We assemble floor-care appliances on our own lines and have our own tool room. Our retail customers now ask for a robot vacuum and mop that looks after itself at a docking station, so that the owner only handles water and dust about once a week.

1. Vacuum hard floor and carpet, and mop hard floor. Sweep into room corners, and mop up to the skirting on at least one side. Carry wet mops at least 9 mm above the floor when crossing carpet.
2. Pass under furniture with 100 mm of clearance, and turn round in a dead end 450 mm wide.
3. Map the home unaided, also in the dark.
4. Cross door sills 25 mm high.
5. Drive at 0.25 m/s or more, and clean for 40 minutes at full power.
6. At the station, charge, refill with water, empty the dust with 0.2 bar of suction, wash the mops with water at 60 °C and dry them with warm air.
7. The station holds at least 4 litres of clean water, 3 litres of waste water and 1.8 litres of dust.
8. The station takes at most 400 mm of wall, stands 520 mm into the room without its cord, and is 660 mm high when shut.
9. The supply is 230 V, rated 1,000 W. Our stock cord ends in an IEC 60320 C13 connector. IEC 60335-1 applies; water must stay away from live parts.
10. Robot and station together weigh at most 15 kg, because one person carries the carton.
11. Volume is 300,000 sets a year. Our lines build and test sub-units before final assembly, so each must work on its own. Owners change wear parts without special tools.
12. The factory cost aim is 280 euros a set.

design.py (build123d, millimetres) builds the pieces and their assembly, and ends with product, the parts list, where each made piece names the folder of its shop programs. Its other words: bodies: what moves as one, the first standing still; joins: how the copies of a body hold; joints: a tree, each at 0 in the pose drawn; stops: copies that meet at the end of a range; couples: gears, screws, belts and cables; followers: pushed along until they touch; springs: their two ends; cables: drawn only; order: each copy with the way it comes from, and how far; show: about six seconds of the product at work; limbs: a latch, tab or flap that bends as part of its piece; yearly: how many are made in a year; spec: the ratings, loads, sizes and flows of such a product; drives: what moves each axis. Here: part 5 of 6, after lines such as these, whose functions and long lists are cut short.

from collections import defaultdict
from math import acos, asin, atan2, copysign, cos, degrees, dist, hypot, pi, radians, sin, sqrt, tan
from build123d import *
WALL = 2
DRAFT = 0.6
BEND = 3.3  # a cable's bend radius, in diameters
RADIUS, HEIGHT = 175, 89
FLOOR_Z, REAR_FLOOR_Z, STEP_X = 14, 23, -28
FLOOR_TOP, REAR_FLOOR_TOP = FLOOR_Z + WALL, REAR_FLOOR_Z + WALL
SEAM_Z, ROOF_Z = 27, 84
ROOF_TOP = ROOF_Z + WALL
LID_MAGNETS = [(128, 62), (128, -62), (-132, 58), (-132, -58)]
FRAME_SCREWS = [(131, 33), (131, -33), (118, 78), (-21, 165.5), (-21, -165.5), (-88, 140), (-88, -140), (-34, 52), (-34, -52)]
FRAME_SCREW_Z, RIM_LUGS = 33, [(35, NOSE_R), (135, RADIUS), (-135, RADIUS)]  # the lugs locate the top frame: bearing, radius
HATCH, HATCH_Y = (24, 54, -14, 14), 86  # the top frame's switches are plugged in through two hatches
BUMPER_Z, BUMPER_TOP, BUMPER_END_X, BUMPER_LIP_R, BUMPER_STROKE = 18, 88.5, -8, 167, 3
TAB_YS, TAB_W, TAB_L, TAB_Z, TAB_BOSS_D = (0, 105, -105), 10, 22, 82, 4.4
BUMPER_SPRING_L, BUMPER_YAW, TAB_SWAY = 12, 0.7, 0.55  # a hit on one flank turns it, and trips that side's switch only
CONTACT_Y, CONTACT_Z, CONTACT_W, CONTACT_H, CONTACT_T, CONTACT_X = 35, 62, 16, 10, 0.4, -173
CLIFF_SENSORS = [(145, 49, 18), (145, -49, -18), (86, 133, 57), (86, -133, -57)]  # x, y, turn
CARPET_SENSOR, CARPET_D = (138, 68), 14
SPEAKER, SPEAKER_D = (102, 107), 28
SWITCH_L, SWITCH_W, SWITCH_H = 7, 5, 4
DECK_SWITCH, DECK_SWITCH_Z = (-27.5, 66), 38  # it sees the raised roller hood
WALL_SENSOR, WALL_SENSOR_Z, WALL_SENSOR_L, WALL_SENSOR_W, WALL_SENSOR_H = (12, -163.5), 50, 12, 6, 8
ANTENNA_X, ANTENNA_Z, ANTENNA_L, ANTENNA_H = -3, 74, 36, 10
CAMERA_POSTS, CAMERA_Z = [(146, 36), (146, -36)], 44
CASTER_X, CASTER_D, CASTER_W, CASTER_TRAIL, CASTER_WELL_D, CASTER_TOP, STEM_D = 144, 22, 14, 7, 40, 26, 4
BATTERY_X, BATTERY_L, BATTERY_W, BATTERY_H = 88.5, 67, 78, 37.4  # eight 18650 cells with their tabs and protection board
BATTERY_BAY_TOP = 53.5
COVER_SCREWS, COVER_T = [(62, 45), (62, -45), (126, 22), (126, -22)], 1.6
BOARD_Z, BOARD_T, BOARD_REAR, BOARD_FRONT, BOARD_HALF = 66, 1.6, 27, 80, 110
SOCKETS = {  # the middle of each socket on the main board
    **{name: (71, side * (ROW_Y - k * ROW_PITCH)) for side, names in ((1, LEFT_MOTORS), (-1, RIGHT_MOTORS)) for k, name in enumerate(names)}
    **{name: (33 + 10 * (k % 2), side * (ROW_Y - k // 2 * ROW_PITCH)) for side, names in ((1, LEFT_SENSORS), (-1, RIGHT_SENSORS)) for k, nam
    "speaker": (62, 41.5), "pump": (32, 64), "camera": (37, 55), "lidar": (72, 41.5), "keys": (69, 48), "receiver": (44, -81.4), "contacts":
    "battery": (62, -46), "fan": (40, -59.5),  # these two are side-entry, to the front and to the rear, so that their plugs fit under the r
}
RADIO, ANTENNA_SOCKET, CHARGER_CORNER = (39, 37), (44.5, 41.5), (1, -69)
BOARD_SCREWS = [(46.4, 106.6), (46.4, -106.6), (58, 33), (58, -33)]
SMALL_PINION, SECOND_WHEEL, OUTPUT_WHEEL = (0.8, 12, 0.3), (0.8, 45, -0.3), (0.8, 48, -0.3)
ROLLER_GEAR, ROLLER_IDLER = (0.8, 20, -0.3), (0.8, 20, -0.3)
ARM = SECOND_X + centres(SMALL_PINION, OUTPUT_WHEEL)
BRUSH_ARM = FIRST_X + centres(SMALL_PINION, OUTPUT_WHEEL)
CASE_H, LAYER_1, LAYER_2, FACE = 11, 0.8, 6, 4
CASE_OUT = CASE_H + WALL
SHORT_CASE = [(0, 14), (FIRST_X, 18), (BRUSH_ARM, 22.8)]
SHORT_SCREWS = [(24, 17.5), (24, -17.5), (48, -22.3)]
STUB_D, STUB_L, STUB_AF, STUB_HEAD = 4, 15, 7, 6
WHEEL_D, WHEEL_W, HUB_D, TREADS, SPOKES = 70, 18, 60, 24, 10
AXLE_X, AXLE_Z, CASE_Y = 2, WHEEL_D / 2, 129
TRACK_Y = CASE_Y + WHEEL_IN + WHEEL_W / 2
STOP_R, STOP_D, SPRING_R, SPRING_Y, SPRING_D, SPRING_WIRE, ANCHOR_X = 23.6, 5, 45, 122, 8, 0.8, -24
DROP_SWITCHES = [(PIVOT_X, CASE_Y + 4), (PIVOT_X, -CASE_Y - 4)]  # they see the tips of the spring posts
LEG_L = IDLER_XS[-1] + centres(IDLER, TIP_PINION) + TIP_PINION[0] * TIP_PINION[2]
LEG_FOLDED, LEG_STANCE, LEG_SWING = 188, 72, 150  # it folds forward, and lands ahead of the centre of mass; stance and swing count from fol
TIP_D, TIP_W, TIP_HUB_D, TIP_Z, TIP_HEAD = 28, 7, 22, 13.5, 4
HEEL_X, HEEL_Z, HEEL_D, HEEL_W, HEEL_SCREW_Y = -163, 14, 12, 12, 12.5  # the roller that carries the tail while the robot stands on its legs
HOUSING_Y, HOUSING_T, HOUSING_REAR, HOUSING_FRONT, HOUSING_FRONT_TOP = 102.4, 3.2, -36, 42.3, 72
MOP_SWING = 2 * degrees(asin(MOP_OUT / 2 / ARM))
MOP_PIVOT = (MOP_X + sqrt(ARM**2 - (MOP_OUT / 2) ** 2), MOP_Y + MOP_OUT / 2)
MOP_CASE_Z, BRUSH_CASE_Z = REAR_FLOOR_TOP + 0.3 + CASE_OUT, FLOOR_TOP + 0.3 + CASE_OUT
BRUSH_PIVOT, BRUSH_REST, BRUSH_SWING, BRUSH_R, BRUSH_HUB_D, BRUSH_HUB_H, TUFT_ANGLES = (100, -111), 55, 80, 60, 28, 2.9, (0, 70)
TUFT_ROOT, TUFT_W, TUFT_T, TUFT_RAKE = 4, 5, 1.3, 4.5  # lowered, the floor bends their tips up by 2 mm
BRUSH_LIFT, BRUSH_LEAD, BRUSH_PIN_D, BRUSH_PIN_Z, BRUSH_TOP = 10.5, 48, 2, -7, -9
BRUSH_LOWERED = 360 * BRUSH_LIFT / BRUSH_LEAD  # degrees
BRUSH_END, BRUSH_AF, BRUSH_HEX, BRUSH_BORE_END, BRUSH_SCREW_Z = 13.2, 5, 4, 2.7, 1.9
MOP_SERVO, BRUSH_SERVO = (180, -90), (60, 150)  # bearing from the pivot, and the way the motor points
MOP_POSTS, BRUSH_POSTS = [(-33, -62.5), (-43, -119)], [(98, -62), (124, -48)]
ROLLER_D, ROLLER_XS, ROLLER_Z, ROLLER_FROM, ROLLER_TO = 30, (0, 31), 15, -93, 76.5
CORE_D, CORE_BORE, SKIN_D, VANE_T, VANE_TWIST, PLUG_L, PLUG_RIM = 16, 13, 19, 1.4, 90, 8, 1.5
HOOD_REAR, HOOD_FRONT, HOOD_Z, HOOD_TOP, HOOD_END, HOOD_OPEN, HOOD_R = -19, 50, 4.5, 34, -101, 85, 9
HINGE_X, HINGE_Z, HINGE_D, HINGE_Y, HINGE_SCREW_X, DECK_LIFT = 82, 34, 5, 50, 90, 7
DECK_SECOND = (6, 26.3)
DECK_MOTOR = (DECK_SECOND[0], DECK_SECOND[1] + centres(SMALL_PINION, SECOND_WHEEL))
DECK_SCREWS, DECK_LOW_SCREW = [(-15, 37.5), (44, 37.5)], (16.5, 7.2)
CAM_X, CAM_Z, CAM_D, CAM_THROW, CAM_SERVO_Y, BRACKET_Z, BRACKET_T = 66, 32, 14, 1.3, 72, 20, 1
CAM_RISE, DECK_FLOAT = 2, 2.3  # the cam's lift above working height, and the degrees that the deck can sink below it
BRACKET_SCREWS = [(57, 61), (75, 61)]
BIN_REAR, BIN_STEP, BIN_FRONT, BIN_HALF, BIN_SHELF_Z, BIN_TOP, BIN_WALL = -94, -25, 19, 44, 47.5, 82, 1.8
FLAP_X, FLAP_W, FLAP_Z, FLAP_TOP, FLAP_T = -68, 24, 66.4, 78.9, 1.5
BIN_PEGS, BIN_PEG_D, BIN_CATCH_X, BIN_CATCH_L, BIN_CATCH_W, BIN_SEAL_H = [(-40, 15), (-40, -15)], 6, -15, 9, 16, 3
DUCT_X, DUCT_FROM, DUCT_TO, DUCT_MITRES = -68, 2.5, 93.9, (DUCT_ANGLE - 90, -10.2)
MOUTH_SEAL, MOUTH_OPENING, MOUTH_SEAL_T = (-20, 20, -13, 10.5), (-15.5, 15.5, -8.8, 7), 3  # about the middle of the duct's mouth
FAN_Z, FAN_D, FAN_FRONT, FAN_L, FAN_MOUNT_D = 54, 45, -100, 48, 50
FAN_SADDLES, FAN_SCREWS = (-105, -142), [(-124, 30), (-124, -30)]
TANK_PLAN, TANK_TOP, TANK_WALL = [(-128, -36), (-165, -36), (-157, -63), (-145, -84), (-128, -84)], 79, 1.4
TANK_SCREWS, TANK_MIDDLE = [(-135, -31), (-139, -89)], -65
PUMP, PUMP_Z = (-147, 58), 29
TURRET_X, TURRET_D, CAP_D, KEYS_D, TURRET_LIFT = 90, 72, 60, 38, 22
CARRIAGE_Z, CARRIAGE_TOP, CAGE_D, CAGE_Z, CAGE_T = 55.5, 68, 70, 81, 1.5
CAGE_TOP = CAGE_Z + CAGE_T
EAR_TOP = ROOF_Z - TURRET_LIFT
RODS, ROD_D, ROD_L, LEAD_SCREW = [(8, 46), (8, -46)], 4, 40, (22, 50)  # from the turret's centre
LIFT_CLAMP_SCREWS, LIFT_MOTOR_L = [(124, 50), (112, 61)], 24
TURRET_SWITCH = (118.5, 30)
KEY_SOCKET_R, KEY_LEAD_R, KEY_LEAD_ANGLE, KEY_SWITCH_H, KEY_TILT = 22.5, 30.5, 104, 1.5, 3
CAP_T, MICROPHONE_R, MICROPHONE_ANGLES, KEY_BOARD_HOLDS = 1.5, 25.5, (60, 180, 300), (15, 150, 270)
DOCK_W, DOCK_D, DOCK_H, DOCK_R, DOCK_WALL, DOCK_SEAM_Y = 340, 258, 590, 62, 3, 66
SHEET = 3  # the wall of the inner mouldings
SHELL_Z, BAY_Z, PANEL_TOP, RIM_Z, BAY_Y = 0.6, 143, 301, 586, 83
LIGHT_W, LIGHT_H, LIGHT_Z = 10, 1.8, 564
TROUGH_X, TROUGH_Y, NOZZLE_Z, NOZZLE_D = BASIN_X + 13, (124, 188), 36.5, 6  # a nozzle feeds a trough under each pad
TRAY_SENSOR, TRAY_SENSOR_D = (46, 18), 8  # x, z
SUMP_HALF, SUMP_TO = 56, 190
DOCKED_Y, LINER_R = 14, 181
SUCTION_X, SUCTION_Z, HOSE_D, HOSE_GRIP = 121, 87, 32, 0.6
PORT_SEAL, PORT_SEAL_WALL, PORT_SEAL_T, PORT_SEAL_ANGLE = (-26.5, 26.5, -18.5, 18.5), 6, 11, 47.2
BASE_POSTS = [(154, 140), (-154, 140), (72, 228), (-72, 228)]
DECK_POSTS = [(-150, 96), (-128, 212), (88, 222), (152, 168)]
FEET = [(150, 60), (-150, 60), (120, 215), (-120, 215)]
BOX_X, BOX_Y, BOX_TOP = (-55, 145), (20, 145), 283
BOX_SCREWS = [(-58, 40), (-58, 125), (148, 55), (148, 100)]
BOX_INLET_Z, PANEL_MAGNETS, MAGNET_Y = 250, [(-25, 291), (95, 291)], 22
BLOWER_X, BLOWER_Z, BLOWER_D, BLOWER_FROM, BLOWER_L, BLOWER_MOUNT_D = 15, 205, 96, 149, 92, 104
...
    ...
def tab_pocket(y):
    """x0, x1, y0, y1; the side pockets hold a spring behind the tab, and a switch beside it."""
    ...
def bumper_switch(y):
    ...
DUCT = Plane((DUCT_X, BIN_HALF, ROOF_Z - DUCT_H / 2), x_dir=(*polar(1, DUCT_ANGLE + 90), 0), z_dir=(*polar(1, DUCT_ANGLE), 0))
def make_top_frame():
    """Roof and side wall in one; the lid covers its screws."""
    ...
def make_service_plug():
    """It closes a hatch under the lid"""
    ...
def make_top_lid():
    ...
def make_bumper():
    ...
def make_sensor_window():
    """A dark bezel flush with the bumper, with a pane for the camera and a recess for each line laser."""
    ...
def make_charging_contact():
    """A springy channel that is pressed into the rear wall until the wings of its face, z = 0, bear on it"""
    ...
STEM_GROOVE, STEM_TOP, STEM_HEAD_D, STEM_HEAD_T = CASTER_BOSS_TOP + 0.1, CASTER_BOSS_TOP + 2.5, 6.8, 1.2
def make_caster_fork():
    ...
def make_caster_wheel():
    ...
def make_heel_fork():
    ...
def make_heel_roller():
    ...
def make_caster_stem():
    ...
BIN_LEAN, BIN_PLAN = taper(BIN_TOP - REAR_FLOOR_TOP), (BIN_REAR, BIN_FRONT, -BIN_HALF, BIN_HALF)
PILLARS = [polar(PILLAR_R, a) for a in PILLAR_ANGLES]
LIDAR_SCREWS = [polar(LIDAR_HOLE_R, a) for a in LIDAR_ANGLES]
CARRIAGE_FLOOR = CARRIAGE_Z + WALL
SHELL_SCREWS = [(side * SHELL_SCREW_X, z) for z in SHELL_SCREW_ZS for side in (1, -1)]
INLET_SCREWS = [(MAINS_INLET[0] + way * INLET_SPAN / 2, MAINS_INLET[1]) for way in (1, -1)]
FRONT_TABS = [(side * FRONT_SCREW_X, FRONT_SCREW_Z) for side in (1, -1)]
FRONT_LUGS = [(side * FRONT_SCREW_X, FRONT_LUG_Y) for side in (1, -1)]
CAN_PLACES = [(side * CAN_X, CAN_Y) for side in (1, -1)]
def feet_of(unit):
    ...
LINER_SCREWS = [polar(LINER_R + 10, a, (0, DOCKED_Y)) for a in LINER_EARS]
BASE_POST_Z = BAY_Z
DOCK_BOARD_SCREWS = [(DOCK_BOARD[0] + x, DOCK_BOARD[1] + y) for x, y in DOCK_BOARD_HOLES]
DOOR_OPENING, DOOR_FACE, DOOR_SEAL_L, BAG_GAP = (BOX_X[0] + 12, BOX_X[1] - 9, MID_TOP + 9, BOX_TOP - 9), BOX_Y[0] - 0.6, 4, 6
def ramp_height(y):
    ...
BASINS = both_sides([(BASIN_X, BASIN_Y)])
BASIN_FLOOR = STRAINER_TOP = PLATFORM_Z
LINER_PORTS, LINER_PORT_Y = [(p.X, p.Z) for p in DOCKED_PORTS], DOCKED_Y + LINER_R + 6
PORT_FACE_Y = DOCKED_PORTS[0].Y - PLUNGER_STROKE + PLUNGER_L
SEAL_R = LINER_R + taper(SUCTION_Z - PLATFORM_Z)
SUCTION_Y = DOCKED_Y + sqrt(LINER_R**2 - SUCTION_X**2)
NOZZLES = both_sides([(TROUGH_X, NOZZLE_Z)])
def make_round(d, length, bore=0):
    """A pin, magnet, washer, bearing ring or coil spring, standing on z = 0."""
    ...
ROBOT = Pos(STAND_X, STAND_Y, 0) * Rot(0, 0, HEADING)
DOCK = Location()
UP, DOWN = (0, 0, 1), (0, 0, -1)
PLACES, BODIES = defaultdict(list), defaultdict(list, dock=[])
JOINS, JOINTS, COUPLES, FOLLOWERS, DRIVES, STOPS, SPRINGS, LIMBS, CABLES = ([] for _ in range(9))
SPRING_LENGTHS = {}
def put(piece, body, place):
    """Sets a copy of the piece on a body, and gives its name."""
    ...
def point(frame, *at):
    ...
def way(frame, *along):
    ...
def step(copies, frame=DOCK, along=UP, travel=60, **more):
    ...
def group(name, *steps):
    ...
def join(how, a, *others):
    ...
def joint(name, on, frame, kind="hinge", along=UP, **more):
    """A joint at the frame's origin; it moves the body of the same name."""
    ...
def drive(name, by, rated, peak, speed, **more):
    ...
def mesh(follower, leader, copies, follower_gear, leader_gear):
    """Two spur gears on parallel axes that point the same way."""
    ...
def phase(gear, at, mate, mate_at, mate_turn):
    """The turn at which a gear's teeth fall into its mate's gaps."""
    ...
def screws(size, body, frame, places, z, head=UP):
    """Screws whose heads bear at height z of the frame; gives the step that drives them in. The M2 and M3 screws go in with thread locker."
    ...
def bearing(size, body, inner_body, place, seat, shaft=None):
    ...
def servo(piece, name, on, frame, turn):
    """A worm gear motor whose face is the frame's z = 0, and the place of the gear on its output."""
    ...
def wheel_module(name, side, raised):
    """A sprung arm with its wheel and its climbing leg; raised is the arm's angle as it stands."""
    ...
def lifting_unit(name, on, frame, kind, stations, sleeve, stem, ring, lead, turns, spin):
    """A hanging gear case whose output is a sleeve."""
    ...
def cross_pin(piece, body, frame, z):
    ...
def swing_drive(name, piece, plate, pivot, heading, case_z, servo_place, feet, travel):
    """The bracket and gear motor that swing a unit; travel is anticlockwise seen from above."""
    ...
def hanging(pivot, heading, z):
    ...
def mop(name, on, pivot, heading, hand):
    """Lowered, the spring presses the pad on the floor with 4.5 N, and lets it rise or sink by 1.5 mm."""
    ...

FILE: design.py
def side_brush():
    on, lift, frame = "brush swing", "brush lift", hanging(BRUSH_PIVOT, BRUSH_REST, BRUSH_CASE_Z)
    axis = frame * Pos(BRUSH_ARM, 0, 0)
    raised = axis * Rot(0, 0, -BRUSH_LOWERED / 2)
    sleeve, stem, ring = put("Brush sleeve", "brush spin", axis), put("Brush spindle", lift, raised), put("Friction ring", on, axis * Pos(0, 0, CASE_H + 0.45))
    pin, pin_at = cross_pin("Brush pin", lift, raised, BRUSH_PIN_Z)
    plate, tray, on_plate_steps, in_tray_steps = lifting_unit("brush", on, frame, "Brush", SHORT_CASE, sleeve, stem, ring, BRUSH_LEAD, BRUSH_LOWERED, (0.08, 0.2, 1500))
    hub_at = raised * Pos(0, 0, BRUSH_END + BRUSH_HUB_H) * FLIP
    hub = put("Brush hub", lift, hub_at)
    tufts = [put("Tuft", lift, hub_at * seat * Pos((BRUSH_R - TUFT_ROOT) / 2, 0, 0)) for seat in TUFT_SEATS]
    join("press", pin, stem)
    join("glue", hub, *tufts)
    STOPS.extend({"joint": lift, "at": end, "between": [pin, sleeve]} for end in (0, BRUSH_LOWERED))
    return [
        group("brush plate", *on_plate_steps),
        group("brush sleeve", step(sleeve), step(stem, frame), step(pin, pin_at, travel=24)),
        group("brush unit", step(tray), step(ring, frame, DOWN), in_tray_steps[0], step("@brush sleeve", frame, DOWN), *in_tray_steps[1:], step("@brush plate", frame, DOWN),
              screws("2.2x9.5", on, frame, SHORT_SCREWS, -WALL, DOWN)),
        step("@brush unit", travel=90), *swing_drive(on, "Brush bracket", plate, BRUSH_PIVOT, BRUSH_REST, BRUSH_CASE_Z, BRUSH_SERVO, BRUSH_POSTS, -BRUSH_SWING),
    ], [group("brush", step(hub), step(tufts, DOCK, DOWN)), step("@brush", DOCK, DOWN), screws("2.2x9.5", lift, hub_at, ORIGIN, BRUSH_SCREW_Z, DOWN)]


DECK = ROBOT * Pos(HINGE_X, 0, HINGE_Z) * Rot(0, DECK_LIFT, 0) * Pos(-HINGE_X, 0, -HINGE_Z)
CROSSWISE = Location(Plane((0, 0, 0), x_dir=(-1, 0, 0), z_dir=(0, 1, 0)))
DECK_CASE = DECK * Pos(0, HOOD_OPEN + WALL, 0) * CROSSWISE


def roller_deck():
    frame = DECK_CASE
    hood, plate, case = put("Roller hood", "deck", DECK), put("Roller plate", "deck", frame), put("Roller case", "deck", frame)
    rear, front, second_xy, idler_xy, motor_xy = on_plate([*ROLLERS, DECK_SECOND, DECK_IDLER, DECK_MOTOR])
    second_turn = phase(SMALL_PINION, second_xy, ROLLER_GEAR, rear, 0)
    idler_turn = phase(ROLLER_IDLER, idler_xy, SMALL_PINION, second_xy, second_turn)
    second = put("Second gear", "roller gear", frame * Pos(*second_xy) * Rot(0, 0, second_turn))
    idler = put("Roller idler", "roller idler", frame * Pos(*idler_xy, LAYER_1) * Rot(0, 0, idler_turn))
    pins = [put("Long gear pin", "deck", frame * Pos(*second_xy, -5.1)), put("Headed pin", "deck", frame * Pos(*idler_xy, LAYER_1 + FACE + 0.1))]
    join("press", plate, *pins)
    shaft_at = frame * Pos(*motor_xy) * Rot(0, 0, phase(SMALL_PINION, motor_xy, SECOND_WHEEL, second_xy, second_turn))
    unit = [put("Roller motor", "deck", frame * Pos(*motor_xy, -WALL) * Rot(0, 0, 90)), put("Roller motor rotor", "roller rotor", shaft_at * Pos(0, 0, -WALL))]
    pinion = put("Roller pinion", "roller rotor", shaft_at * Pos(0, 0, LAYER_2 - 0.2))
    join("glue", pinion, unit[1])
    carrier = put("End carrier", "deck", DECK * Pos(0, CARRIER_Y, 0) * CROSSWISE)
    fit, groups, gears = [], [], []
    for body, xy, skin_piece, turn in (("rear roller", rear, "Rubber roller", 0), ("front roller", front, "Bristle roller", phase(ROLLER_GEAR, front, ROLLER_IDLER, idler_xy, idler_turn))):
        axis = frame * Pos(*xy, -HOOD_OPEN - WALL)  # z along it is the robot's Y
        stub = put("Drive stub", body, axis * Pos(0, 0, HOOD_OPEN + WALL - 10))
        gears.append(put("Roller gear", body, frame * Pos(*xy, LAYER_1) * Rot(0, 0, turn)))
        rings = [bearing(684, "deck", body, frame * Pos(*xy, z), plate, stub) for z in (-4, -10)]
        core, skin_copy = (put(piece, body, axis * Pos(0, 0, ROLLER_FROM + PLUG_RIM)) for piece in ("Roller core", skin_piece))
        plugs = [put("Drive plug", body, axis * Pos(0, 0, ROLLER_TO) * FLIP), put("Idle plug", body, axis * Pos(0, 0, ROLLER_FROM))]
        join("press", stub, gears[-1])
        join("glue", core, *plugs)
        join("overmould", skin_copy, core)
        bristles = [put("Bristle strip", body, axis * Pos(0, 0, ROLLER_FROM + PLUG_RIM) * Rot(0, 0, a)) for a in (60, 180, 300)] if skin_piece == "Bristle roller" else []
        join("glue", skin_copy, *bristles)
        joint(body, "deck", frame * Pos(*xy, -6))
        fit += [step(rings[1], frame, DOWN), step(stub, frame, DOWN), step(rings[0], frame), step(gears[-1], frame)]
        groups.append(group(body, step(core), step(skin_copy, frame, in_place="poured"), *([step(bristles, frame, in_place="wound")] if bristles else []), step(plugs[0], frame), step(plugs[1], frame, DOWN)))
    for body, xy in (("roller gear", second_xy), ("roller idler", idler_xy), ("roller rotor", motor_xy)):
        joint(body, "deck", frame * Pos(*xy, LAYER_1 + WALL))
    mesh("roller gear", "rear roller", [second, gears[0]], SMALL_PINION, ROLLER_GEAR)
    mesh("roller idler", "roller gear", [idler, second], ROLLER_IDLER, SMALL_PINION)
    mesh("front roller", "roller idler", [gears[1], idler], ROLLER_GEAR, ROLLER_IDLER)
    mesh("roller rotor", "roller gear", [pinion, second], SMALL_PINION, SECOND_WHEEL)
    drive("rear roller", unit, 0.12, 0.3, 7200)
    guard, lip = put("Roller guard", "deck", DECK), put("Guard lip", "deck", DECK * Pos(ROLLER_XS[0] - 16, ROLLER_FROM + 2, HOOD_Z - WALL - 1.5))
    join("snap", guard, hood)
    join("glue", lip, guard)
    joint("deck", "robot", ROBOT * Pos(HINGE_X, 0, HINGE_Z), along=(0, 1, 0), range=[-DECK_LIFT - DECK_FLOAT, 0])

    angle_at = ROBOT * Pos(CAM_X, CAM_SERVO_Y, BRACKET_Z)
    angle = put("Lift bracket", "robot", angle_at)
    servo_at = ROBOT * Pos(CAM_X, CAM_SERVO_Y, CAM_Z) * Rot(90, 0, 0)
    motor, cam_at = servo("Swing motor", "deck lift", "robot", servo_at, -90)
    cam = put("Lift cam", "deck lift", cam_at)
    join("press", cam, motor[1])
    joint("deck lift", "robot", servo_at, range=[0, 180])
    drive("deck lift", motor, 0.1, 0.18, 180, brake=True)
    FOLLOWERS.append({"joint": "deck", "between": [hood, cam], "toward": -1})
    caps = [put("Hinge cap", "robot", ROBOT * Pos(0, y - 3.5, HINGE_CAP_Z)) for _, y in HINGE_SCREWS]
    return [
        group("deck lift", step(angle), step(motor, servo_at, DOWN), screws("M2x5", "robot", servo_at, SERVO_SCREWS, BRACKET_T), step(cam, servo_at)),
        step("@deck lift"), screws("2.2x6.5", "robot", ROBOT, BRACKET_SCREWS, BRACKET_Z + BRACKET_T),
        *groups,
        group("roller drive", step(plate), step(pins[0], frame), *fit, step(unit, frame, DOWN), screws("M3x5", "deck", frame, on_plate(DECK_MOTOR_SCREWS), 0),
              step(idler, frame), step(pins[1], frame), step(second, frame), step(pinion, frame), step(case, frame), screws("2.2x19", "deck", frame, on_plate([DECK_LOW_SCREW]), CASE_OUT),
              step("@rear roller", frame, DOWN), step("@front roller", frame, DOWN), step(carrier, frame, DOWN)),
        group("deck", step(hood), step("@roller drive", frame, travel=220), screws("2.9x22", "deck", frame, on_plate(DECK_SCREWS), CASE_OUT), step(guard, DECK, DOWN), step(lip, DECK, DOWN)),
        step("@deck", travel=90), step(caps), screws("2.9x9.5", "robot", ROBOT, HINGE_SCREWS, HINGE_CAP_Z + WALL),
    ]


def caster():
    frame = ROBOT * Pos(CASTER_X, 0, 0)
    fork, stem = put("Caster fork", "caster", frame), put("Caster stem", "caster", frame)
    clip, washer = put("E-clip", "caster", frame * Pos(0, 0, STEM_GROOVE + 0.02)), put("Thrust washer", "caster", frame * Pos(0, 0, CASTER_TOP))
    axis = frame * Pos(-CASTER_TRAIL, 0, CASTER_D / 2) * Rot(90, 0, 0)
    wheel, pin = put("Caster wheel", "caster wheel", axis), put("Caster pin", "caster", axis * Pos(0, 0, -10))
    join("press", fork, stem, pin)
    join("snap", clip, stem)
    joint("caster", "robot", frame * Pos(0, 0, CASTER_TOP + 6))
    joint("caster wheel", "caster", axis)
    return [group("caster", step(fork), step(stem, frame, DOWN), step(wheel, frame, DOWN), step(pin, axis, travel=40), step(washer)), step("@caster", frame, DOWN), step(clip, frame, (-1, 0, 0), 8)]


def heel():
    frame = ROBOT * Pos(HEEL_X, 0, 0)
    axis = frame * Pos(0, 0, HEEL_Z) * Rot(90, 0, 0)
    fork, roller, pin = put("Heel fork", "robot", frame), put("Heel roller", "heel roller", axis), put("Caster pin", "robot", axis * Pos(0, 0, -10))
    join("press", fork, pin)
    joint("heel roller", "robot", axis)
    return [group("heel", step(fork), step(roller, frame, DOWN), step(pin, axis, travel=40)), step("@heel", frame, DOWN), screws("2.2x6.5", "robot", ROBOT, HEEL_SCREWS, REAR_FLOOR_Z - WALL, DOWN)]


TURRET = ROBOT * Pos(TURRET_X, 0, 0)


def turret():
    frame, body = TURRET, "lidar lift"
    carriage, cage, ring, cap = (put(piece, body, frame) for piece in ("Turret carriage", "Turret cage", "Light ring", "Turret cap"))
    keys = [put("Key", body, frame * Rot(0, 0, a)) for a in (0, 180)]
    board = put("Key board", body, frame * Pos(0, 0, CAGE_TOP))
    rods = [put("Guide rod", body, frame * Pos(x, y, EAR_TOP - ROD_L)) for x, y in RODS]
    nut = put("Lift nut", body, frame * Pos(*LEAD_SCREW, CARRIAGE_Z))
    lidar = [put("Lidar", body, frame * Pos(0, 0, CARRIAGE_FLOOR)), put("Lidar head", "lidar scan", frame * Pos(0, 0, CARRIAGE_FLOOR))]
    motor_at = ROBOT * Pos(*LIFT_MOTOR, FLOOR_TOP + LIFT_MOTOR_L)
    motor = [put("Lift motor", "robot", motor_at), put("Lift screw", "lidar screw", motor_at)]
    clamp = put("Lift clamp", "robot", ROBOT * Pos(0, 0, FLOOR_TOP + LIFT_MOTOR_L))
    join("press", carriage, nut, *rods)
    join("weld", ring, cage, cap)
    join("weld", cap, *keys)
    for key, place in zip(keys, PLACES["Key"]):
        LIMBS.append({"name": key.lower(), "of": key, "box": [[0, -KEYS_D / 2, CAGE_TOP], [KEYS_D / 2, KEYS_D / 2, HEIGHT + 1]],
                      "at": point(place, KEYS_D / 2, 0, HEIGHT - CAP_T - 0.5), "axis": way(place, 0, -1, 0), "range": [0, KEY_TILT]})
    joint(body, "robot", frame * Pos(*RODS[0], CARRIAGE_Z - 7), "slide", range=[0, TURRET_LIFT])
    joint("lidar screw", "robot", motor_at)
    joint("lidar scan", body, frame * Pos(0, 0, CARRIAGE_FLOOR + 4))
    COUPLES.append({"follows": "lidar screw", "drive": body, "ratio": -360 / 0.7, "between": [motor[1], nut]})
    drive(body, motor, 10, 25, 14, brake=True)
    drive("lidar scan", lidar, 0.003, 0.008, 1980)
    return [
        group("turret top", step(cap), *(step(key, frame, DOWN) for key in keys), step(ring, frame, DOWN)),
        group("turret", step(carriage), step([*rods, nut], frame, DOWN), step(lidar), screws("M2x5", body, frame, LIDAR_SCREWS, CARRIAGE_Z, DOWN), step(cage),
              screws("2.2x9.5", body, frame, PILLARS, CARRIAGE_Z, DOWN), step(board), step("@turret top")),
        step(motor), step(clamp), screws("2.9x9.5", "robot", ROBOT, LIFT_CLAMP_SCREWS, FLOOR_TOP + LIFT_MOTOR_L + WALL),
        step("@turret"),
    ]


FORWARD = Location(Plane((0, 0, 0), x_dir=(0, 1, 0), z_dir=(1, 0, 0)))


def air_and_water():
    fan_at = ROBOT * Pos(FAN_FRONT, 0, FAN_Z) * FORWARD
    fan = [put("Fan", "robot", fan_at), put("Fan impeller", "fan", fan_at)]
    seal, mount = put("Fan seal", "robot", fan_at), put("Fan mount", "robot", fan_at * Pos(0, 0, FAN_SADDLES[1] - FAN_FRONT - 4))
    cover = put("Fan cover", "robot", ROBOT * Pos(FAN_SCREWS[0][0], 0, FAN_Z))
    muffler = put("Muffler", "robot", ROBOT * Pos(FAN_FRONT - FAN_L - 10, 0, FAN_Z - 2) * FORWARD)
    join("press", fan[0], seal, mount)
    join("glue", muffler, fan[0])
    joint("fan", "robot", fan_at * Pos(0, 0, -FAN_L / 2))
    drive("fan", fan, 0.008, 0.012, 360000)
    tank, top = put("Water tank", "robot", ROBOT), put("Tank top", "robot", ROBOT)
    join("weld", top, tank)
    pump = put("Water pump", "robot", ROBOT * Pos(*PUMP, PUMP_Z) * Rot(0, 0, 90))
    return [
        group("fan", step(fan), step(seal, fan_at), step(mount, fan_at, DOWN), step(muffler, fan_at, DOWN)), step("@fan"), step(cover), screws("2.9x9.5", "robot", ROBOT, FAN_SCREWS, FAN_Z + WALL),
        step(tank, travel=80), step(top), screws("2.9x9.5", "robot", ROBOT, TANK_SCREWS, TANK_TOP), step(pump), screws("2.2x6.5", "robot", ROBOT, PUMP_SCREWS, PUMP_Z + WALL),
    ]


def dust_bin():
    box, lid, seal = put("Dust bin", "robot", ROBOT), put("Bin lid", "robot", ROBOT), put("Duct seal", "robot", ROBOT * Pos(0, 0, BIN_SHELF_Z))
    lid_seal = put("Bin seal", "robot", ROBOT * Pos(0, 0, BIN_TOP - BIN_SEAL_H))
    filter_at = ROBOT * Pos(BIN_REAR + BIN_LEAN, 0, FAN_Z) * FORWARD
    cassette = put("Filter", "robot", filter_at)
    flap_at = ROBOT * Pos(FLAP_X, BIN_HALF - taper(BIN_TOP - FLAP_Z), FLAP_Z) * Rot(-DRAFT, 0, 0) * CROSSWISE
    flap = put("Emptying flap", "robot", flap_at)
    join("snap", lid, box)
    join("press", lid_seal, lid)
    join("press", cassette, box)
    join("glue", box, seal)
    join("glue", box, flap)
    join("rests", box, "Chassis-1")  # it lifts out by its finger wells
    return [group("bin lid", step(lid), step(lid_seal, ROBOT, DOWN)),
            group("bin", step(box), step(seal, ROBOT, DOWN), step(flap, flap_at), {"put": [cassette], "path": [way(ROBOT, 12, 0, 0), [0, 0, 70]]}, step("@bin lid")), step("@bin", travel=80)]


def covers():
    frame, lid, duct = put("Top frame", "robot", ROBOT), put("Top lid", "robot", ROBOT), put("Emptying duct", "robot", ROBOT * Location(DUCT))
    plugs = [put("Service plug", "robot", ROBOT * Pos(0, side * HATCH_Y, ROOF_TOP)) for side in (1, -1)]
    switches = [put("Optical switch", "robot", ROBOT * Pos(*bumper_switch(y), TAB_Z)) for y in TAB_YS[1:]]
    drop_switches = [put("Optical switch", "robot", ROBOT * Pos(x, y, ROOF_Z - SWITCH_H)) for x, y in DROP_SWITCHES]
    below, above = ([put("Lid magnet", "robot", ROBOT * Pos(x, y, z)) for x, y in LID_MAGNETS] for z in (ROOF_Z - 1, ROOF_Z + 1))
    mouth = DUCT.from_local_coords((0, 0, DUCT_FROM))
    mouth_seal = put("Mouth seal", "robot", ROBOT * Pos(mouth.X, mouth.Y - MOUTH_SEAL_T, mouth.Z) * CROSSWISE)
    join("weld", duct, frame)
    join("glue", mouth_seal, duct)
    join("press", frame, *plugs)
    join("glue", frame, *switches, *drop_switches, *below)
    join("glue", lid, *above)
    JOINS.extend([a, b, "magnet"] for a, b in zip(above, below))
    bumper, window = put("Bumper", "bumper", ROBOT), put("Sensor window", "bumper", ROBOT)
    join("glue", window, bumper)
    joint("bumper", "robot", ROBOT * Pos(*tab_boss(0), TAB_Z + 1), "turn-slide", (-1, 0, 0), about=list(UP), range={"slide": [0, BUMPER_STROKE], "turn": [-BUMPER_YAW, BUMPER_YAW]},
          after={"bumper.slide": TAB_YS[1] * radians(BUMPER_YAW)})
    STOPS.extend({"joint": "bumper.slide", "at": end, "between": [bumper, frame]} for end in (0, BUMPER_STROKE))
    springs = []
    for y in TAB_YS[1:]:
        seat = ROBOT * Pos(tab_pocket(y)[0] + 0.05, y, TAB_Z + 2.05) * FORWARD
        springs.append(put("Bumper spring", "robot", seat))
        SPRINGS.append({"copy": springs[-1], "from": ["robot", point(seat, 0, 0, 0)], "to": ["bumper", point(seat, 0, 0, BUMPER_SPRING_L - 0.05)]})
    tabs = [tab_boss(y) for y in TAB_YS]
    washers = [put("Washer", "robot", ROBOT * Pos(x, y, TAB_Z + 2.3)) for x, y in tabs]
    return [
        group("top frame", step(frame), step([duct, *drop_switches], ROBOT, DOWN), step(mouth_seal, ROBOT, DOWN), step(below + switches)),
        step("@top frame", travel=90), screws("2.9x9.5", "robot", ROBOT, FRAME_SCREWS, FRAME_SCREW_Z + WALL) | {"travel": 70}, step(plugs),
        step(bumper, travel=90), step(washers), screws("2.2x6.5", "robot", ROBOT, tabs, TAB_Z + 2.8), step(springs), step(window, ROBOT, (1, 0, 0)),
    ], [group("top lid", step(lid), step(above, ROBOT, DOWN)), step("@top lid")]


ON_RAMP = degrees(asin((ramp_height(point(ROBOT, AXLE_X, TRACK_Y + WHEEL_W / 2 - 0.8, 0)[1]) + 0.04) / ARM))

def robot():
    chassis = put("Chassis", "robot", ROBOT)
    cliffs = [put("Cliff sensor", "robot", ROBOT * Pos(x, y, FLOOR_Z) * Rot(0, 0, turn)) for x, y, turn in CLIFF_SENSORS]
    carpet, speaker = put("Carpet sensor", "robot", ROBOT * Pos(*CARPET_SENSOR, FLOOR_Z)), put("Speaker", "robot", ROBOT * Pos(*SPEAKER, FLOOR_TOP))
    homes = [put("Optical switch", "robot", ROBOT * at) for at in (Pos(*TURRET_SWITCH, BATTERY_BAY_TOP) * Rot(0, 0, -45), Pos(*DECK_SWITCH, DECK_SWITCH_Z))]
    wall_sensor, socket = put("Wall sensor", "robot", ROBOT * Pos(*WALL_SENSOR, WALL_SENSOR_Z)), put("Battery socket", "robot", ROBOT * Pos(0, 0, FLOOR_Z + BATTERY_H) * BATTERY_PLUG_AT)
    antenna = put("Antenna", "robot", ROBOT * Pos(ANTENNA_X, HOUSING_Y + taper(ANTENNA_Z - FLOOR_Z), ANTENNA_Z) * Rot(90 - DRAFT, 0, 0))
    contacts = [put("Charging contact", "robot", ROBOT * Pos(CONTACT_X - CONTACT_T, side * CONTACT_Y, CONTACT_Z) * FORWARD) for side in (1, -1)]
    ports = [put(piece, "robot", ROBOT * Pos(REAR_PORT_X + 0.4, y, z) * FORWARD) for piece, (y, z) in zip(("Refill valve", "Dock receiver"), REAR_PORTS)]
    left_spring, left = wheel_module("left", 1, ON_RAMP)
    right_spring, right = wheel_module("right", -1, 0)
    join("glue", chassis, *cliffs, carpet, speaker, *homes, wall_sensor, socket, antenna, *ports)
    join("press", chassis, *contacts)
    _, left_mop, left_pad = mop("left mop", "robot", MOP_PIVOT, LEFT_MOP_HEADING, -1)
    plate, right_mop, right_pad = mop("right mop", "mop swing", RIGHT_MOP_PIVOT, RIGHT_MOP_HEADING, 1)
    mop_swing = swing_drive("mop swing", "Mop bracket", plate, RIGHT_MOP_PIVOT, RIGHT_MOP_HEADING, MOP_CASE_Z, MOP_SERVO, MOP_POSTS, MOP_SWING)
    brush_unit, brush = side_brush()
    camera, board = put("Camera", "robot", ROBOT), put("Main board", "robot", ROBOT * Pos(0, 0, BOARD_Z))
    battery, cover = put("Battery", "robot", ROBOT), put("Battery cover", "robot", ROBOT)
    shell, lid = covers()
    steps = [
        step(chassis), step([*cliffs, carpet, speaker, *homes, wall_sensor, socket]), step(antenna, ROBOT, (0, -1, 0), 20), step(contacts + ports, ROBOT, (-1, 0, 0)), *caster(), *heel(),
        *left, step("@left module", travel=110), *right, step("@right module", travel=110), screws("2.2x9.5", "robot", ROBOT, BLOCK_HOLES, FLOOR_Z, DOWN),
        *roller_deck(), *left_mop, screws("2.2x6.5", "robot", ROBOT, LEFT_MOP_SCREWS, LEFT_MOP_SCREW_Z, DOWN), *right_mop, *mop_swing, *brush_unit, *air_and_water(),
        step(camera), screws("2.9x9.5", "robot", ROBOT, CAMERA_POSTS, CAMERA_Z + WALL), *turret(),
        step(board), screws("2.9x9.5", "robot", ROBOT, BOARD_SCREWS, BOARD_Z + BOARD_T), *shell, step([left_spring, right_spring]),
        step(battery, ROBOT, DOWN), step(cover, ROBOT, DOWN), screws("2.2x6.5", "robot", ROBOT, COVER_SCREWS, FLOOR_Z - COVER_T, DOWN),
        *left_pad, *right_pad, *brush, *dust_bin(), *lid,
    ]
    return [s for s in steps if "group" in s] + [group("robot", *(s for s in steps if "group" not in s))]


FRONTWARD = Rot(90, 0, 0)  # z toward the dock's front, y up


def footed(piece, unit):
    x, y, z, turn, _ = unit
    return [step(put(piece, "dock", Pos(x, y, z) * Rot(0, 0, turn)), travel=130), screws("2.9x9.5", "dock", DOCK, feet_of(unit), z + WALL)]


def dock():
    base, ramp, tray, strainer, liner, deck, box, door, well, shell, front, panel, bottle, cap, bag, hose = (put(piece, "dock", DOCK) for piece in (
        "Dock base", "Ramp", "Wash tray", "Strainer", "Bay liner", "Dock deck", "Bag box", "Bag door", "Tank well", "Dock shell", "Dock front", "Dock panel", "Detergent bottle", "Bottle cap", "Dust bag", "Suction hose"))
    bay, door_seal = put("Bottle bay", "dock", DOCK), put("Door seal", "dock", Pos(0, DOOR_FACE + DOOR_SEAL_L, 0) * FRONTWARD)
    hood, outlet_at = put("Power cover", "dock", DOCK), Pos(BOTTLE_OUTLET[0], BOTTLE[3] + 0.3, BOTTLE_OUTLET[1])
    bottle_valve, spike = put("Cartridge valve", "dock", outlet_at * FRONTWARD), put("Cartridge spike", "dock", outlet_at * CROSSWISE)
    nozzles = [put(piece, "dock", Pos(x, TROUGH_Y[1], z) * CROSSWISE) for piece, (x, z) in zip(("Elbow nozzle", "Tee nozzle"), NOZZLES)]
    tray_sensor = put("Tray sensor", "dock", Pos(TRAY_SENSOR[0], SUMP_TO + 0.5, TRAY_SENSOR[1]) * CROSSWISE)
    feet = [put("Foot", "dock", Pos(x, y, 2)) for x, y in FEET]
    knobs = [put("Basin knob", "dock", Pos(x, y, BASIN_FLOOR)) for x, y in BASINS]
    ports = [put(piece, "dock", Pos(x, PORT_FACE_Y, z) * CROSSWISE) for piece, (x, z) in zip(("Charging pin", "Charging pin", "Refill nozzle", "Beacon"), LINER_PORTS)]
    facing = Plane((*polar(SEAL_R, PORT_SEAL_ANGLE, (0, DOCKED_Y)), SUCTION_Z), x_dir=(*polar(1, PORT_SEAL_ANGLE - 90), 0), z_dir=(*polar(-1, PORT_SEAL_ANGLE), 0)).location
    port_seal = put("Port seal", "dock", facing)
    blower_at = Pos(BLOWER_X, BLOWER_FROM, BLOWER_Z) * FRONTWARD
    blower = [put("Suction motor", "dock", blower_at), put("Suction impeller", "dock fan", blower_at)]
    mounts = [put("Blower mount", "dock", blower_at * Pos(0, 0, BLOWER_FROM - y + out) * turn) for y, out, turn in zip(BLOWER_SADDLES, (6, -6), (Location(), FLIP))]
    seal, cover = put("Blower seal", "dock", blower_at), put("Blower cover", "dock", Pos(BLOWER_X, BLOWER_SCREWS[0][1], BLOWER_Z) * Rot(0, 0, 90))
    joint("dock fan", "dock", blower_at * Pos(0, 0, -BLOWER_L / 2))
    drive("dock fan", blower, 0.15, 0.25, 240000)
    board = put("Dock board", "dock", Pos(*DOCK_BOARD, DOCK_BOARD_Z))
    inlet = put("Mains inlet", "dock", Pos(MAINS_INLET[0], DOCK_D, MAINS_INLET[1]) * FRONTWARD)
    light = put("Status light", "dock", Pos(0, 0, LIGHT_Z) * CROSSWISE)
    on_box, on_panel = ([put("Panel magnet", "dock", Pos(x, y, z) * FRONTWARD) for x, z in PANEL_MAGNETS] for y in (MAGNET_Y + 3, MAGNET_Y))
    lid = put("Dock lid", "dock lid", DOCK)
    pins = [put("Lid pin", "dock", Pos(side * (LID_HINGE_X - LID_PIN_L / 2), LID_AXIS_Y, LID_AXIS_Z) * Rot(0, side * 90, 0)) for side in (1, -1)]
    joint("dock lid", "dock", Pos(0, LID_AXIS_Y, LID_AXIS_Z), along=(-1, 0, 0), range=[0, LID_OPEN], holds_by="hand")
    STOPS.extend({"joint": "dock lid", "at": end, "between": [lid, shell]} for end in (0, LID_OPEN))
    join("glue", base, *feet)
    join("press", ramp, base)  # the base's weight keeps its sockets on the ramp's pegs
    join("rests", tray, base)
    join("rests", strainer, tray)
    join("press", tray, *knobs)
    join("press", liner, hose)
    join("glue", liner, *ports, port_seal, *nozzles, tray_sensor)
    join("press", box, hose)
    clamps = [put("Hose clamp", "dock", Pos(SUCTION_X, y, z) * FRONTWARD) for y, z in ((SUCTION_Y + 25, SUCTION_Z), (BOX_Y[1] + 10, BOX_INLET_Z))]
    join("clamp", hose, *clamps)
    join("press", door_seal, door, box)
    join("glue", box, deck)  # a bead of sealant
    join("press", blower[0], *mounts)
    join("clamp", cover, *mounts)
    join("glue", seal, blower[0])
    join("glue", box, *on_box)
    join("glue", panel, *on_panel)
    JOINS.extend([a, b, "magnet"] for a, b in zip(on_panel, on_box))
    join("rests", bottle, deck)
    join("rests", bag, deck)
    join("weld", cap, bottle)
    join("press", bottle_valve, bottle)
    join("glue", spike, bay)
    join("press", well, *pins)
    join("glue", light, front)
    tanks, sensors = [], []
    for piece, (x, y), cage_z, reed_z in zip(("Dirty tank", "Clean tank"), CAN_PLACES, (FULL_CAGE_Z, EMPTY_CAGE_Z), (FLOAT_H / 2, FLOAT_CAGE_H - FLOAT_H / 2 + WALL)):
        frame, outward = Pos(x, y, WELL_FLOOR), Rot(0, 0, 0 if x > 0 else 180)
        lid_at = frame * Pos(0, 0, CAN_H)
        cage_at = frame * outward * Pos(CAN_W / 2 - CAN_WALL - taper(CAN_H - cage_z - FLOAT_CAGE_H) - FLOAT_CAGE_D / 2 - 0.2, 0, cage_z)
        tank, top, gasket, handle = put(piece, "dock", frame), put("Tank lid", "dock", lid_at), put("Tank seal", "dock", lid_at * Pos(0, 0, -CAN_SEAL_L)), put("Tank handle", "dock", lid_at * Pos(0, 0, SHEET))
        valve, riser = put("Tank valve", "dock", frame * Pos(0, CAN_VALVE_Y, -6)), [put("Riser", "dock", frame * Pos(0, CAN_VALVE_Y, CAN_WALL))] if piece == "Dirty tank" else []
        cage, ball, cage_cap = (put(part, "dock", cage_at * Pos(0, 0, z)) for part, z in (("Float cage", 0), ("Float", WALL), ("Float cap", FLOAT_CAGE_H)))
        join("glue", tank, valve, cage, *riser)
        join("glue", cage_cap, cage)
        join("snap", top, tank)
        join("press", gasket, top)
        join("rests", tank, well)
        join("rests", ball, cage)
        z = WELL_FLOOR + cage_z + reed_z
        sensors.append(put("Level sensor", "dock", Pos(0, y, z) * outward * Pos(PILASTER_X + SHEET + taper(z - WELL_Z), 0, 0) * Rot(0, 90 + DRAFT, 0)))
        tanks += [group(f"{piece} lid", step(top), step(gasket, DOCK, DOWN), step(handle), screws("3.5x13", "dock", lid_at, HANDLE_SCREWS, 0, DOWN)),
                  group(f"{piece} float", step(cage), step(ball), step(cage_cap)),
                  group(piece, step(tank), step(valve, DOCK, DOWN), step([f"@{piece} float"], travel=260), *(step(tube, travel=260) for tube in riser), step(f"@{piece} lid")), step(f"@{piece}", travel=300)]
    join("glue", well, *sensors)
    to_front, to_rear = (0, -1, 0), (0, 1, 0)
    steps = [
        group("suction motor", step(blower), step(mounts[0], blower_at), step(mounts[1], blower_at, DOWN), step(seal, blower_at)),
        group("well", step(well), step(sensors[0], DOCK, (1, 0, 0)), step(sensors[1], DOCK, (-1, 0, 0))),
        group("bottle bay", step(bay), step(spike, DOCK, to_rear)),
        group("liner", step(liner), step([*ports, *nozzles, tray_sensor], DOCK, to_rear), step(port_seal, facing)),
        group("base", step(base), step(feet, DOCK, DOWN), *footed("Dryer", DRYER_AT), *footed("Waste pump", WASTE_PUMP_AT)),
        group("tower", step(deck), step(box, travel=170), step(on_box, DOCK, to_front), screws("3.5x13", "dock", DOCK, BOX_SCREWS, BAY_Z, DOWN), step("@suction motor", travel=160), step(cover, travel=110),
              screws("3.5x13", "dock", DOCK, BLOWER_SCREWS, BLOWER_Z + WALL), *footed("Power module", POWER_AT), *footed("Water heater", HEATER_AT),
              *footed("Clean pump", CLEAN_PUMP_AT), *footed("Dosing pump", DOSING_PUMP_AT), step(board), screws("2.2x6.5", "dock", DOCK, DOCK_BOARD_SCREWS, DOCK_BOARD_Z + BOARD_T),
              step(hood, travel=170), step("@bottle bay", travel=170), screws("3.5x13", "dock", DOCK, BOTTLE_BAY_SCREWS + POWER_COVER_SCREWS, BAY_Z, DOWN),
              step("@well"), screws("3.5x13", "dock", DOCK, DECK_POSTS, WELL_BOSS_Z - SHEET, DOWN) | {"travel": 170},
              step("@liner", DOCK, DOWN), screws("3.5x13", "dock", DOCK, LINER_SCREWS, BAY_Z - SHEET, DOWN), step(hose, in_place="threaded"), step(clamps, in_place="opened"),
              step("@base", DOCK, DOWN, 160), screws("3.5x13", "dock", DOCK, BASE_POSTS, BASE_POST_Z - SHEET, DOWN) | {"travel": 160},
              step(shell, DOCK, to_rear, 220), screws("3.5x13", "dock", FRONTWARD, SHELL_SCREWS, -DOCK_D, DOWN), step(inlet, DOCK, to_rear),
              screws("2.9x9.5", "dock", FRONTWARD, INLET_SCREWS, -DOCK_D - 3, DOWN)),
        group("wash tray", step(tray), step(knobs), step(strainer)),
        group("bottle", step(bottle), step(bottle_valve, DOCK, to_rear), step(cap)),
        group("bag door", step(door), step(door_seal, DOCK, to_rear)),
        group("panel", step(panel), step(on_panel, DOCK, to_rear)),
        {"put": [ramp]}, step("@tower"), *tanks,
        step(front, DOCK, to_front, 90), step(light, DOCK, to_front, 10), screws("2.9x9.5", "dock", FRONTWARD, FRONT_TABS, 2.4 - FRONT_SCREW_Y), screws("2.2x6.5", "dock", DOCK, FRONT_LUGS, WELL_TOP - 1),
        step(lid), step(pins[0], DOCK, (1, 0, 0), LID_PIN_L + 2), step(pins[1], DOCK, (-1, 0, 0), LID_PIN_L + 2),
        {"put": ["@wash tray"], "path": [[0, 0, 12], [0, -220, 0]]}, step("@bottle", DOCK, to_front, 170),
        step(bag, DOCK, to_front, 170), step("@bag door", DOCK, to_front), step("@panel", DOCK, to_front, 90),
    ]
    return steps


ROBOT_ORDER = robot()
DOCK_ORDER = dock()


def tip_centre(swing):
    """x and z of a leg's small wheel."""
    return polar(LEG_L, 180 - LEG_FOLDED - swing, (AXLE_X, AXLE_Z))


STANCE_X, STANCE_Z = (a - b for a, b in zip(tip_centre(LEG_STANCE), (HEEL_X, HEEL_Z)))
PITCH = degrees(asin((TIP_D - HEEL_D) / 2 / hypot(STANCE_X, STANCE_Z)) - atan2(STANCE_Z, STANCE_X))
ROCK_X = HEEL_X + (HEEL_Z * cos(radians(PITCH)) - HEEL_D / 2) / sin(radians(PITCH))
JOINTS.insert(0, {"name": "travel", "type": "turn-slide", "on": "dock", "moves": "robot", "at": point(ROBOT, ROCK_X, 0, 0), "axis": way(ROBOT, 1, 0, 0), "about": way(ROBOT, 0, -1, 0),
                  "range": {"slide": [0, 500], "turn": [0, PITCH]}, "loose": True})

# ---------------------------------------------------------------- leads and hoses, by their corners

SHEATHED, PAIR, TRIO = ["black plastic"], ["red plastic", "black plastic"], ["red plastic", "black plastic", "grey plastic"]
MAINS = ["#6b3a1e plastic", "#2456b0 plastic", "#9ab82a plastic"]  # live, neutral and protective earth


def cable(d, corners, frame=DOCK, body="dock", wires=SHEATHED, carrier=None, carried=1):
    """One cable, or a bundle of wires side by side, with each corner rounded. Where it starts on a part that moves, that body carries its first bends."""
    corners = [Vector(corner) for corner in corners]
    ways = [(b - a).normalized() for a, b in zip(corners, corners[1:])]
    across = Plane((0, 0, 0), z_dir=ways[0]).x_dir
    stations = [(0, corners[0], ways[0], across)]
    for k, (corner, before, after) in enumerate(zip(corners[1:], ways, ways[1:]), 1):
        angle = before.get_angle(after)
        reach = BEND * d * tan(radians(angle) / 2)
        stations.append((k, corner - before * reach, before, across))
        across = across.rotate(Axis((0, 0, 0), before.cross(after)), angle) if angle > 0.01 else across
        stations.append((k, corner + after * reach, after, across))
    stations.append((len(ways), corners[-1], ways[-1], across))
    stations = [s for s, last in zip(stations, [None, *stations]) if not last or (s[1] - last[1]).length > 0.5]
    own, spread = (d, 0) if len(wires) == 1 else (round(0.55 * d, 1), d / 3)
    twist = degrees(atan2(across.Y, across.X)) + 180  # the first wire ends on the side of its socket's first pin
    for n, finish in enumerate(wires):
        beside = lambda at, along, across: at + across.rotate(Axis((0, 0, 0), along), twist + 360 * n / len(wires)) * spread
        CABLES.append({"d": own, "finish": finish, "through": [[carrier if carrier and k <= carried else body, point(frame, *beside(*s)), way(frame, *s[1])] for k, *s in stations]})


def robot_lead(socket, d, over, *corners, pin=0, **more):
    """It comes down into its socket on the main board from the height over."""
    x, y = SOCKETS[socket]
    cable(d, [*corners, (x + pin, y, over), (x + pin, y, BOARD_Z + BOARD_T)], ROBOT, "robot", **more)


def side_lead(socket, d, run, *corners):
    """It lies along X for its last run into a side-entry socket."""
    (x, y), z = SOCKETS[socket], BOARD_Z + BOARD_T + 2
    cable(d, [*corners, (x + run, y, z), (x, y, z)], ROBOT, "robot")


def dock_lead(socket, d, over, *corners, pin=0, **more):
    x, y = (a + b for a, b in zip(DOCK_BOARD, DOCK_SOCKETS[socket]))
    cable(d, [*corners, (x + pin, y, over), (x + pin, y, DOCK_BOARD_Z + BOARD_T)], **more)


def hose(d, *corners, frame=DOCK, body="dock"):
    cable(d, corners, frame, body, ["light grey rubber"])


side_lead("battery", 3, 3, (114.5, -30.5, 58.4), (114.5, -30.5, 64.4), (104, -54, 84))
side_lead("fan", 2.5, -3, (-148, -6, 73), (-159, -6, 73), (-157, -18, 82), (-68, -56, 82), (-56, -59, 82), (17, -61, 80))
robot_lead("keys", 1.2, 78, (83.9, 24.4, 85), (82.6, 29.6, 85), (82.6, 29.6, 60), (82.6, 48, 60), (82.6, 48, 78), carrier="lidar lift", carried=2)
robot_lead("rollers", 2, 75.6, (8.9, 49.5, 62.2), (8.9, 49.5, 73.2), carrier="deck", wires=PAIR)
robot_lead("left wheel", 2, 77.6, (67, 87, 37.2), (67, 87, 40.2), (85, 78, 72), carrier="left arm", wires=TRIO)
robot_lead("right wheel", 2, 76.6, (66.8, -86, 35), (66.8, -78, 35), (88, -81, 74), carrier="right arm", wires=TRIO)
robot_lead("left leg", 2, 80.6, (38, 127.5, 69), (38, 115.5, 69), (56, 85, 82), carrier="left arm", wires=TRIO)
robot_lead("right leg", 2, 78.6, (38, -127.5, 67.5), (38, -124.5, 67.5), (49, -86, 83), carrier="right arm", wires=TRIO)
robot_lead("left mop", 1.8, 75.6, (-33.4, 90.4, 73.5), (-32.4, 90.4, 73.5), wires=PAIR)
robot_lead("right mop", 1.8, 74.6, (-33.4, -90.4, 73.5), (5.6, -90.4, 73.5), carrier="mop swing", wires=PAIR)
robot_lead("mop swing", 2, 74.6, (-61.7, -125, 63.1), (-61.7, -125, 68.1), (-38, -105, 82), wires=TRIO)
robot_lead("brush", 1.8, 74.6, (100, -111, 66.3), (100, -111, 73.3), carrier="brush swing", wires=PAIR)
robot_lead("brush swing", 2, 76.6, (88, -76, 54.1), (88, -76, 74.1), wires=TRIO)
robot_lead("deck lift", 2, 77.6, (102, 78.5, 39.7), (102, 78.5, 68.7), wires=TRIO)
robot_lead("lidar lift", 1.5, 74.6, (106.3, 52, 19), (101.3, 52, 19), (83, 64, 72), wires=PAIR)
robot_lead("lidar", 1.5, 77.6, (85.6, 26.7, 60), (84.2, 33.7, 60), (84, 43, 79), carrier="lidar lift", wires=TRIO)
robot_lead("camera", 2, 75.6, (150, 28, 60), (150, 40, 60), (99, 40, 81))
robot_lead("pump", 1.5, 77.6, (-147, 58, 53), (-147, 58, 59), (-68, 58, 61), wires=PAIR)
robot_lead("speaker", 1.5, 73.6, (102, 107, 24), (102, 107, 78), wires=PAIR)
robot_lead("carpet", 1.5, 74.6, (138, 68, 24), (138, 68, 66))
robot_lead("front left cliff", 1.5, 73.6, (145, 49, 23), (145, 49, 28), (78, 74, 73))
robot_lead("front right cliff", 1.5, 73.6, (145, -49, 23), (145, -49, 28), (94, -66, 72))
robot_lead("left cliff", 1.5, 74.6, (86, 133, 23), (86, 133, 63))
robot_lead("right cliff", 1.5, 74.6, (86, -133, 23), (86, -133, 63))
robot_lead("wall", 1.5, 73.6, (12, -163.5, 58), (12, -163.5, 63), (46, -140, 69), (46, -107, 73))
robot_lead("left drop", 1.2, 71.6, (67, 134, 80), (67, 134, 76), (46, 131, 69), (45, 103, 76))
robot_lead("right drop", 1.2, 72.6, (67, -134, 80), (67, -134, 75), (75, -130, 75), (73, -116, 80))
robot_lead("left bumper", 1.2, 72.6, (105.4, 96.3, 84), (97.4, 96.3, 84))
robot_lead("right bumper", 1.2, 71.6, (105.4, -96.3, 84), (99.4, -96.3, 84))
robot_lead("turret home", 1.2, 72.6, (120.3, 31.8, 55.5), (132.3, 43.8, 55.5), (85, 79, 80))
robot_lead("deck home", 1.2, 73.6, (-27.5, 66, 42), (-27.5, 66, 73))
robot_lead("receiver", 1.5, 75.6, (-165.1, 14, 74), (-160.1, 14, 74), (-149, -47, 83))
robot_lead("contacts", 1.6, 77.6, (-166.4, -27.2, 62), (-162.4, -27.2, 62), (-134, -26, 67), (-72, -54, 75), pin=1, wires=PAIR[1:])
robot_lead("contacts", 1.6, 76.6, (-166.4, 27.2, 62), (-161.4, 27.2, 62), (-153, -4, 82), (-57, -69, 72), pin=-1, wires=PAIR[:1])
cable(1.1, [(12, 102.5, 74), (12, 100.5, 74), (*ANTENNA_SOCKET, 81.6), (*ANTENNA_SOCKET, BOARD_Z + BOARD_T)], ROBOT, "robot")  # antenna
hose(4, (-165.1, -14, 74), (-151, -14, 74), (-151, -30, 74), frame=ROBOT, body="robot")  # refill
hose(4, (-153, -30, 30.5), (-153, -28, 30.5), (-151, 44, 36), (-151, 46, 36), frame=ROBOT, body="robot")  # suction
hose(4, (-137, 51, 50), (-127, 51, 50), (-121, 39, 39), (-121, 39, 32), frame=ROBOT, body="robot")  # left drip
hose(4, (-141, 46, 45), (-141, 40, 45), (-116, 2, 27), (-120, -73, 48), (-130.1, -89.2, 43), (-130.1, -89.2, 32), frame=ROBOT, body="robot")  # right drip

dock_lead("power", 3, 306.6, (-64, 234, 228), (-64, 248, 228), (-9, 230, 267))
dock_lead("waste pump", 2, 302.6, (-120, 205, 103), (-120, 205, 124), (-101, 140, 281), (-28, 104, 296), wires=PAIR)
dock_lead("clean pump", 2, 303.6, (-147, 124, 222), (-147, 124, 292), wires=PAIR)
dock_lead("valve", 1.5, 299.6, (-153, 131, 222), (-153, 131, 282), wires=PAIR)
dock_lead("dryer", 2, 301.6, (30, 226, 74), (30, 226, 76), (83, 254, 256), wires=PAIR)
dock_lead("dosing pump", 2, 301.6, (122, 223, 206), (122, 223, 261), wires=PAIR)
dock_lead("status light", 1.5, 296.6, (0, 5, 564), (0, 11, 564), (29, 14, 304), wires=PAIR)
dock_lead("beacon", 1.5, 296.6, (14, 206.9, 93.3), (14, 211.9, 93.3), (74, 248, 172), (66, 126, 304))
dock_lead("tray", 1.5, 297.6, (46, 202.5, 18), (46, 207.5, 18), (53, 246, 164), (40, 243, 252), (27, 175, 295), wires=TRIO)
dock_lead("levels", 1.5, 294.6, (-154, 126, 326), (-154, 126, 303), pin=-1.5, wires=PAIR)  # clean tank empty
dock_lead("levels", 1.5, 294.6, (155.6, 126, 476), (155.6, 126, 464), (155, 119, 303), pin=1.5, wires=PAIR)  # dirty tank full
dock_lead("contacts", 2, 297.6, (35, 206.9, 81.3), (35, 234.9, 81.3), (73, 250, 260), (45, 195, 285), pin=-1, wires=PAIR[:1])
dock_lead("contacts", 2, 303.6, (-35, 206.9, 81.3), (-35, 212.9, 81.3), (48, 244, 128), (57, 242, 287), pin=1, wires=PAIR[1:])
cable(4, [(-35, 236, 114), (-35, 220, 114), (-52, 223, 125), (-61, 240, 141), (-64, 249, 161), (-67, 245, 175), (-67, 234, 175)], wires=MAINS)  # mains, 230 V
cable(3.5, [(-38, 244, 74), (-38, 244, 78), (-59, 248, 113), (-58, 242, 157), (-84, 250, 168), (-84, 234, 168)], wires=MAINS[:2])  # air heater, 230 V
cable(3.5, [(0, 241, 222), (0, 255, 222), (-22, 251, 204), (-64, 245, 194), (-64, 234, 194)], wires=MAINS)  # suction motor, 230 V
cable(3.5, [(-128, 183, 237), (-128, 187, 237), (-113, 213, 234), (-98, 250, 226), (-83, 243, 217), (-83, 234, 217)], wires=MAINS)  # water heater, 230 V
hose(6, (-114, 197, 103), (-114, 197, 123), (-101, 158, 291), (76, 181, 265), (76, 181, 290))  # dirty water
hose(6, (-40, 183, 7), (-40, 183, 24), (-40, 207, 48), (-98, 198, 56), (-101, 198, 56))  # sump
hose(6, (-76, 181, 290), (-76, 181, 276), (-102, 157, 261), (-141, 134, 234), (-141, 134, 222))  # clean water
hose(4, (-147, 144, 193), (-147, 146, 193), (-149, 198, 194), (-128, 196, 177), (-128, 183, 177))  # clean water to the heater
hose(4, (-128, 183, 184), (-128, 197, 184), (-105, 198, 131), (-87, 215, 65), (-82.2, 202, 50.5), (-82.2, 202, 44.5))  # wash water
hose(4, (-74.2, 202, 36.5), (-37.2, 202, 36.5), (-30, 203, 52), (82.2, 202, 63.5), (82.2, 202, 44.5))  # from the first wash nozzle to the second
hose(4, (-134, 131, 176), (-127, 131, 176), (-104, 159, 174), (-118, 192, 155), (-116, 189, 128), (-14, 226.9, 93.3), (-14, 206.9, 93.3))  # refill water
hose(3.5, (-90, 121.3, 156.5), (-90, 144.3, 156.5), (69, 157, 152), (109, 211, 217), (120, 225, 222), (120, 225, 206))  # detergent
hose(3.5, (113, 231, 167), (108, 231, 167), (82, 237, 166), (68, 215, 159), (-31, 190, 150), (-56, 142, 179), (-128, 135, 182), (-128, 149, 182))  # dosing


def copies(piece, shape):
    return [place * shape for place in PLACES[piece]]


if __name__ == "__main__":
    assembly = Compound(children=[
        *copies("Chassis", make_chassis()),  # Chassis
        *copies("Top frame", make_top_frame()),  # Top frame
        *copies("Service plug", make_service_plug()),  # Service plug
        *copies("Top lid", make_top_lid()),  # Top lid
        *copies("Bumper", make_bumper()),  # Bumper
        *copies("Sensor window", make_sensor_window()),  # Sensor window
        *copies("Battery cover", make_battery_cover()),  # Battery cover
        *copies("Charging contact", make_charging_contact()),  # Charging contact
        *copies("Left wheel arm", make_wheel_arm(1)),  # Left wheel arm
        *copies("Right wheel arm", make_wheel_arm(-1)),  # Right wheel arm
        *copies("Left wheel case", make_wheel_case(1)),  # Left wheel case
        *copies("Right wheel case", make_wheel_case(-1)),  # Right wheel case
        *copies("Pivot block", make_pivot_block()),  # Pivot block
        *copies("Arm buffer", make_arm_buffer()),  # Arm buffer
        *copies("Motor pinion", make_motor_pinion()),  # Motor pinion
        *copies("First gear", make_first_gear()),  # First gear
        *copies("Second gear", make_second_gear()),  # Second gear
        *copies("Output gear", make_output_gear()),  # Output gear
        *copies("Axle", make_axle()),  # Axle
        *copies("Wheel hub", make_wheel_hub()),  # Wheel hub
        *copies("Tyre", make_tyre()),  # Tyre
        *copies("Left leg", make_leg(1)),  # Left leg
        *copies("Right leg", make_leg(-1)),  # Right leg
        *copies("Leg cover", make_leg_cover()),  # Leg cover
        *copies("Sun gear", make_sun_gear()),  # Sun gear
        *copies("Leg idler", make_leg_idler()),  # Leg idler
        *copies("Tip pinion", make_tip_pinion()),  # Tip pinion
        *copies("Tip hub", make_tip_hub()),  # Tip hub
        *copies("Tip tyre", make_tip_tyre()),  # Tip tyre
        *copies("Drive stub", make_stub(STUB_HEAD, STUB_L)),  # Drive stub
        *copies("Tip stub", make_stub(TIP_HEAD, AXLE_END - TIP_STUB_Z)),  # Tip stub
        *copies("Servo pinion", make_servo_pinion()),  # Servo pinion
        *copies("Left wheel spring", make_round(SPRING_D, SPRING_LENGTHS["left"], SPRING_D - 2 * SPRING_WIRE)),  # Left wheel spring
        *copies("Right wheel spring", make_round(SPRING_D, SPRING_LENGTHS["right"], SPRING_D - 2 * SPRING_WIRE)),  # Right wheel spring
        *copies("Bumper spring", make_round(4, BUMPER_SPRING_L - 0.05, 3.3)),  # Bumper spring
        *copies("Caster fork", make_caster_fork()),  # Caster fork
        *copies("Caster wheel", make_caster_wheel()),  # Caster wheel
        *copies("Caster stem", make_caster_stem()),  # Caster stem
        *copies("Heel fork", make_heel_fork()),  # Heel fork
        *copies("Heel roller", make_heel_roller()),  # Heel roller
        *copies("Mop plate", make_mop_plate()),  # Mop plate
        *copies("Mop case", make_mop_case()),  # Mop case
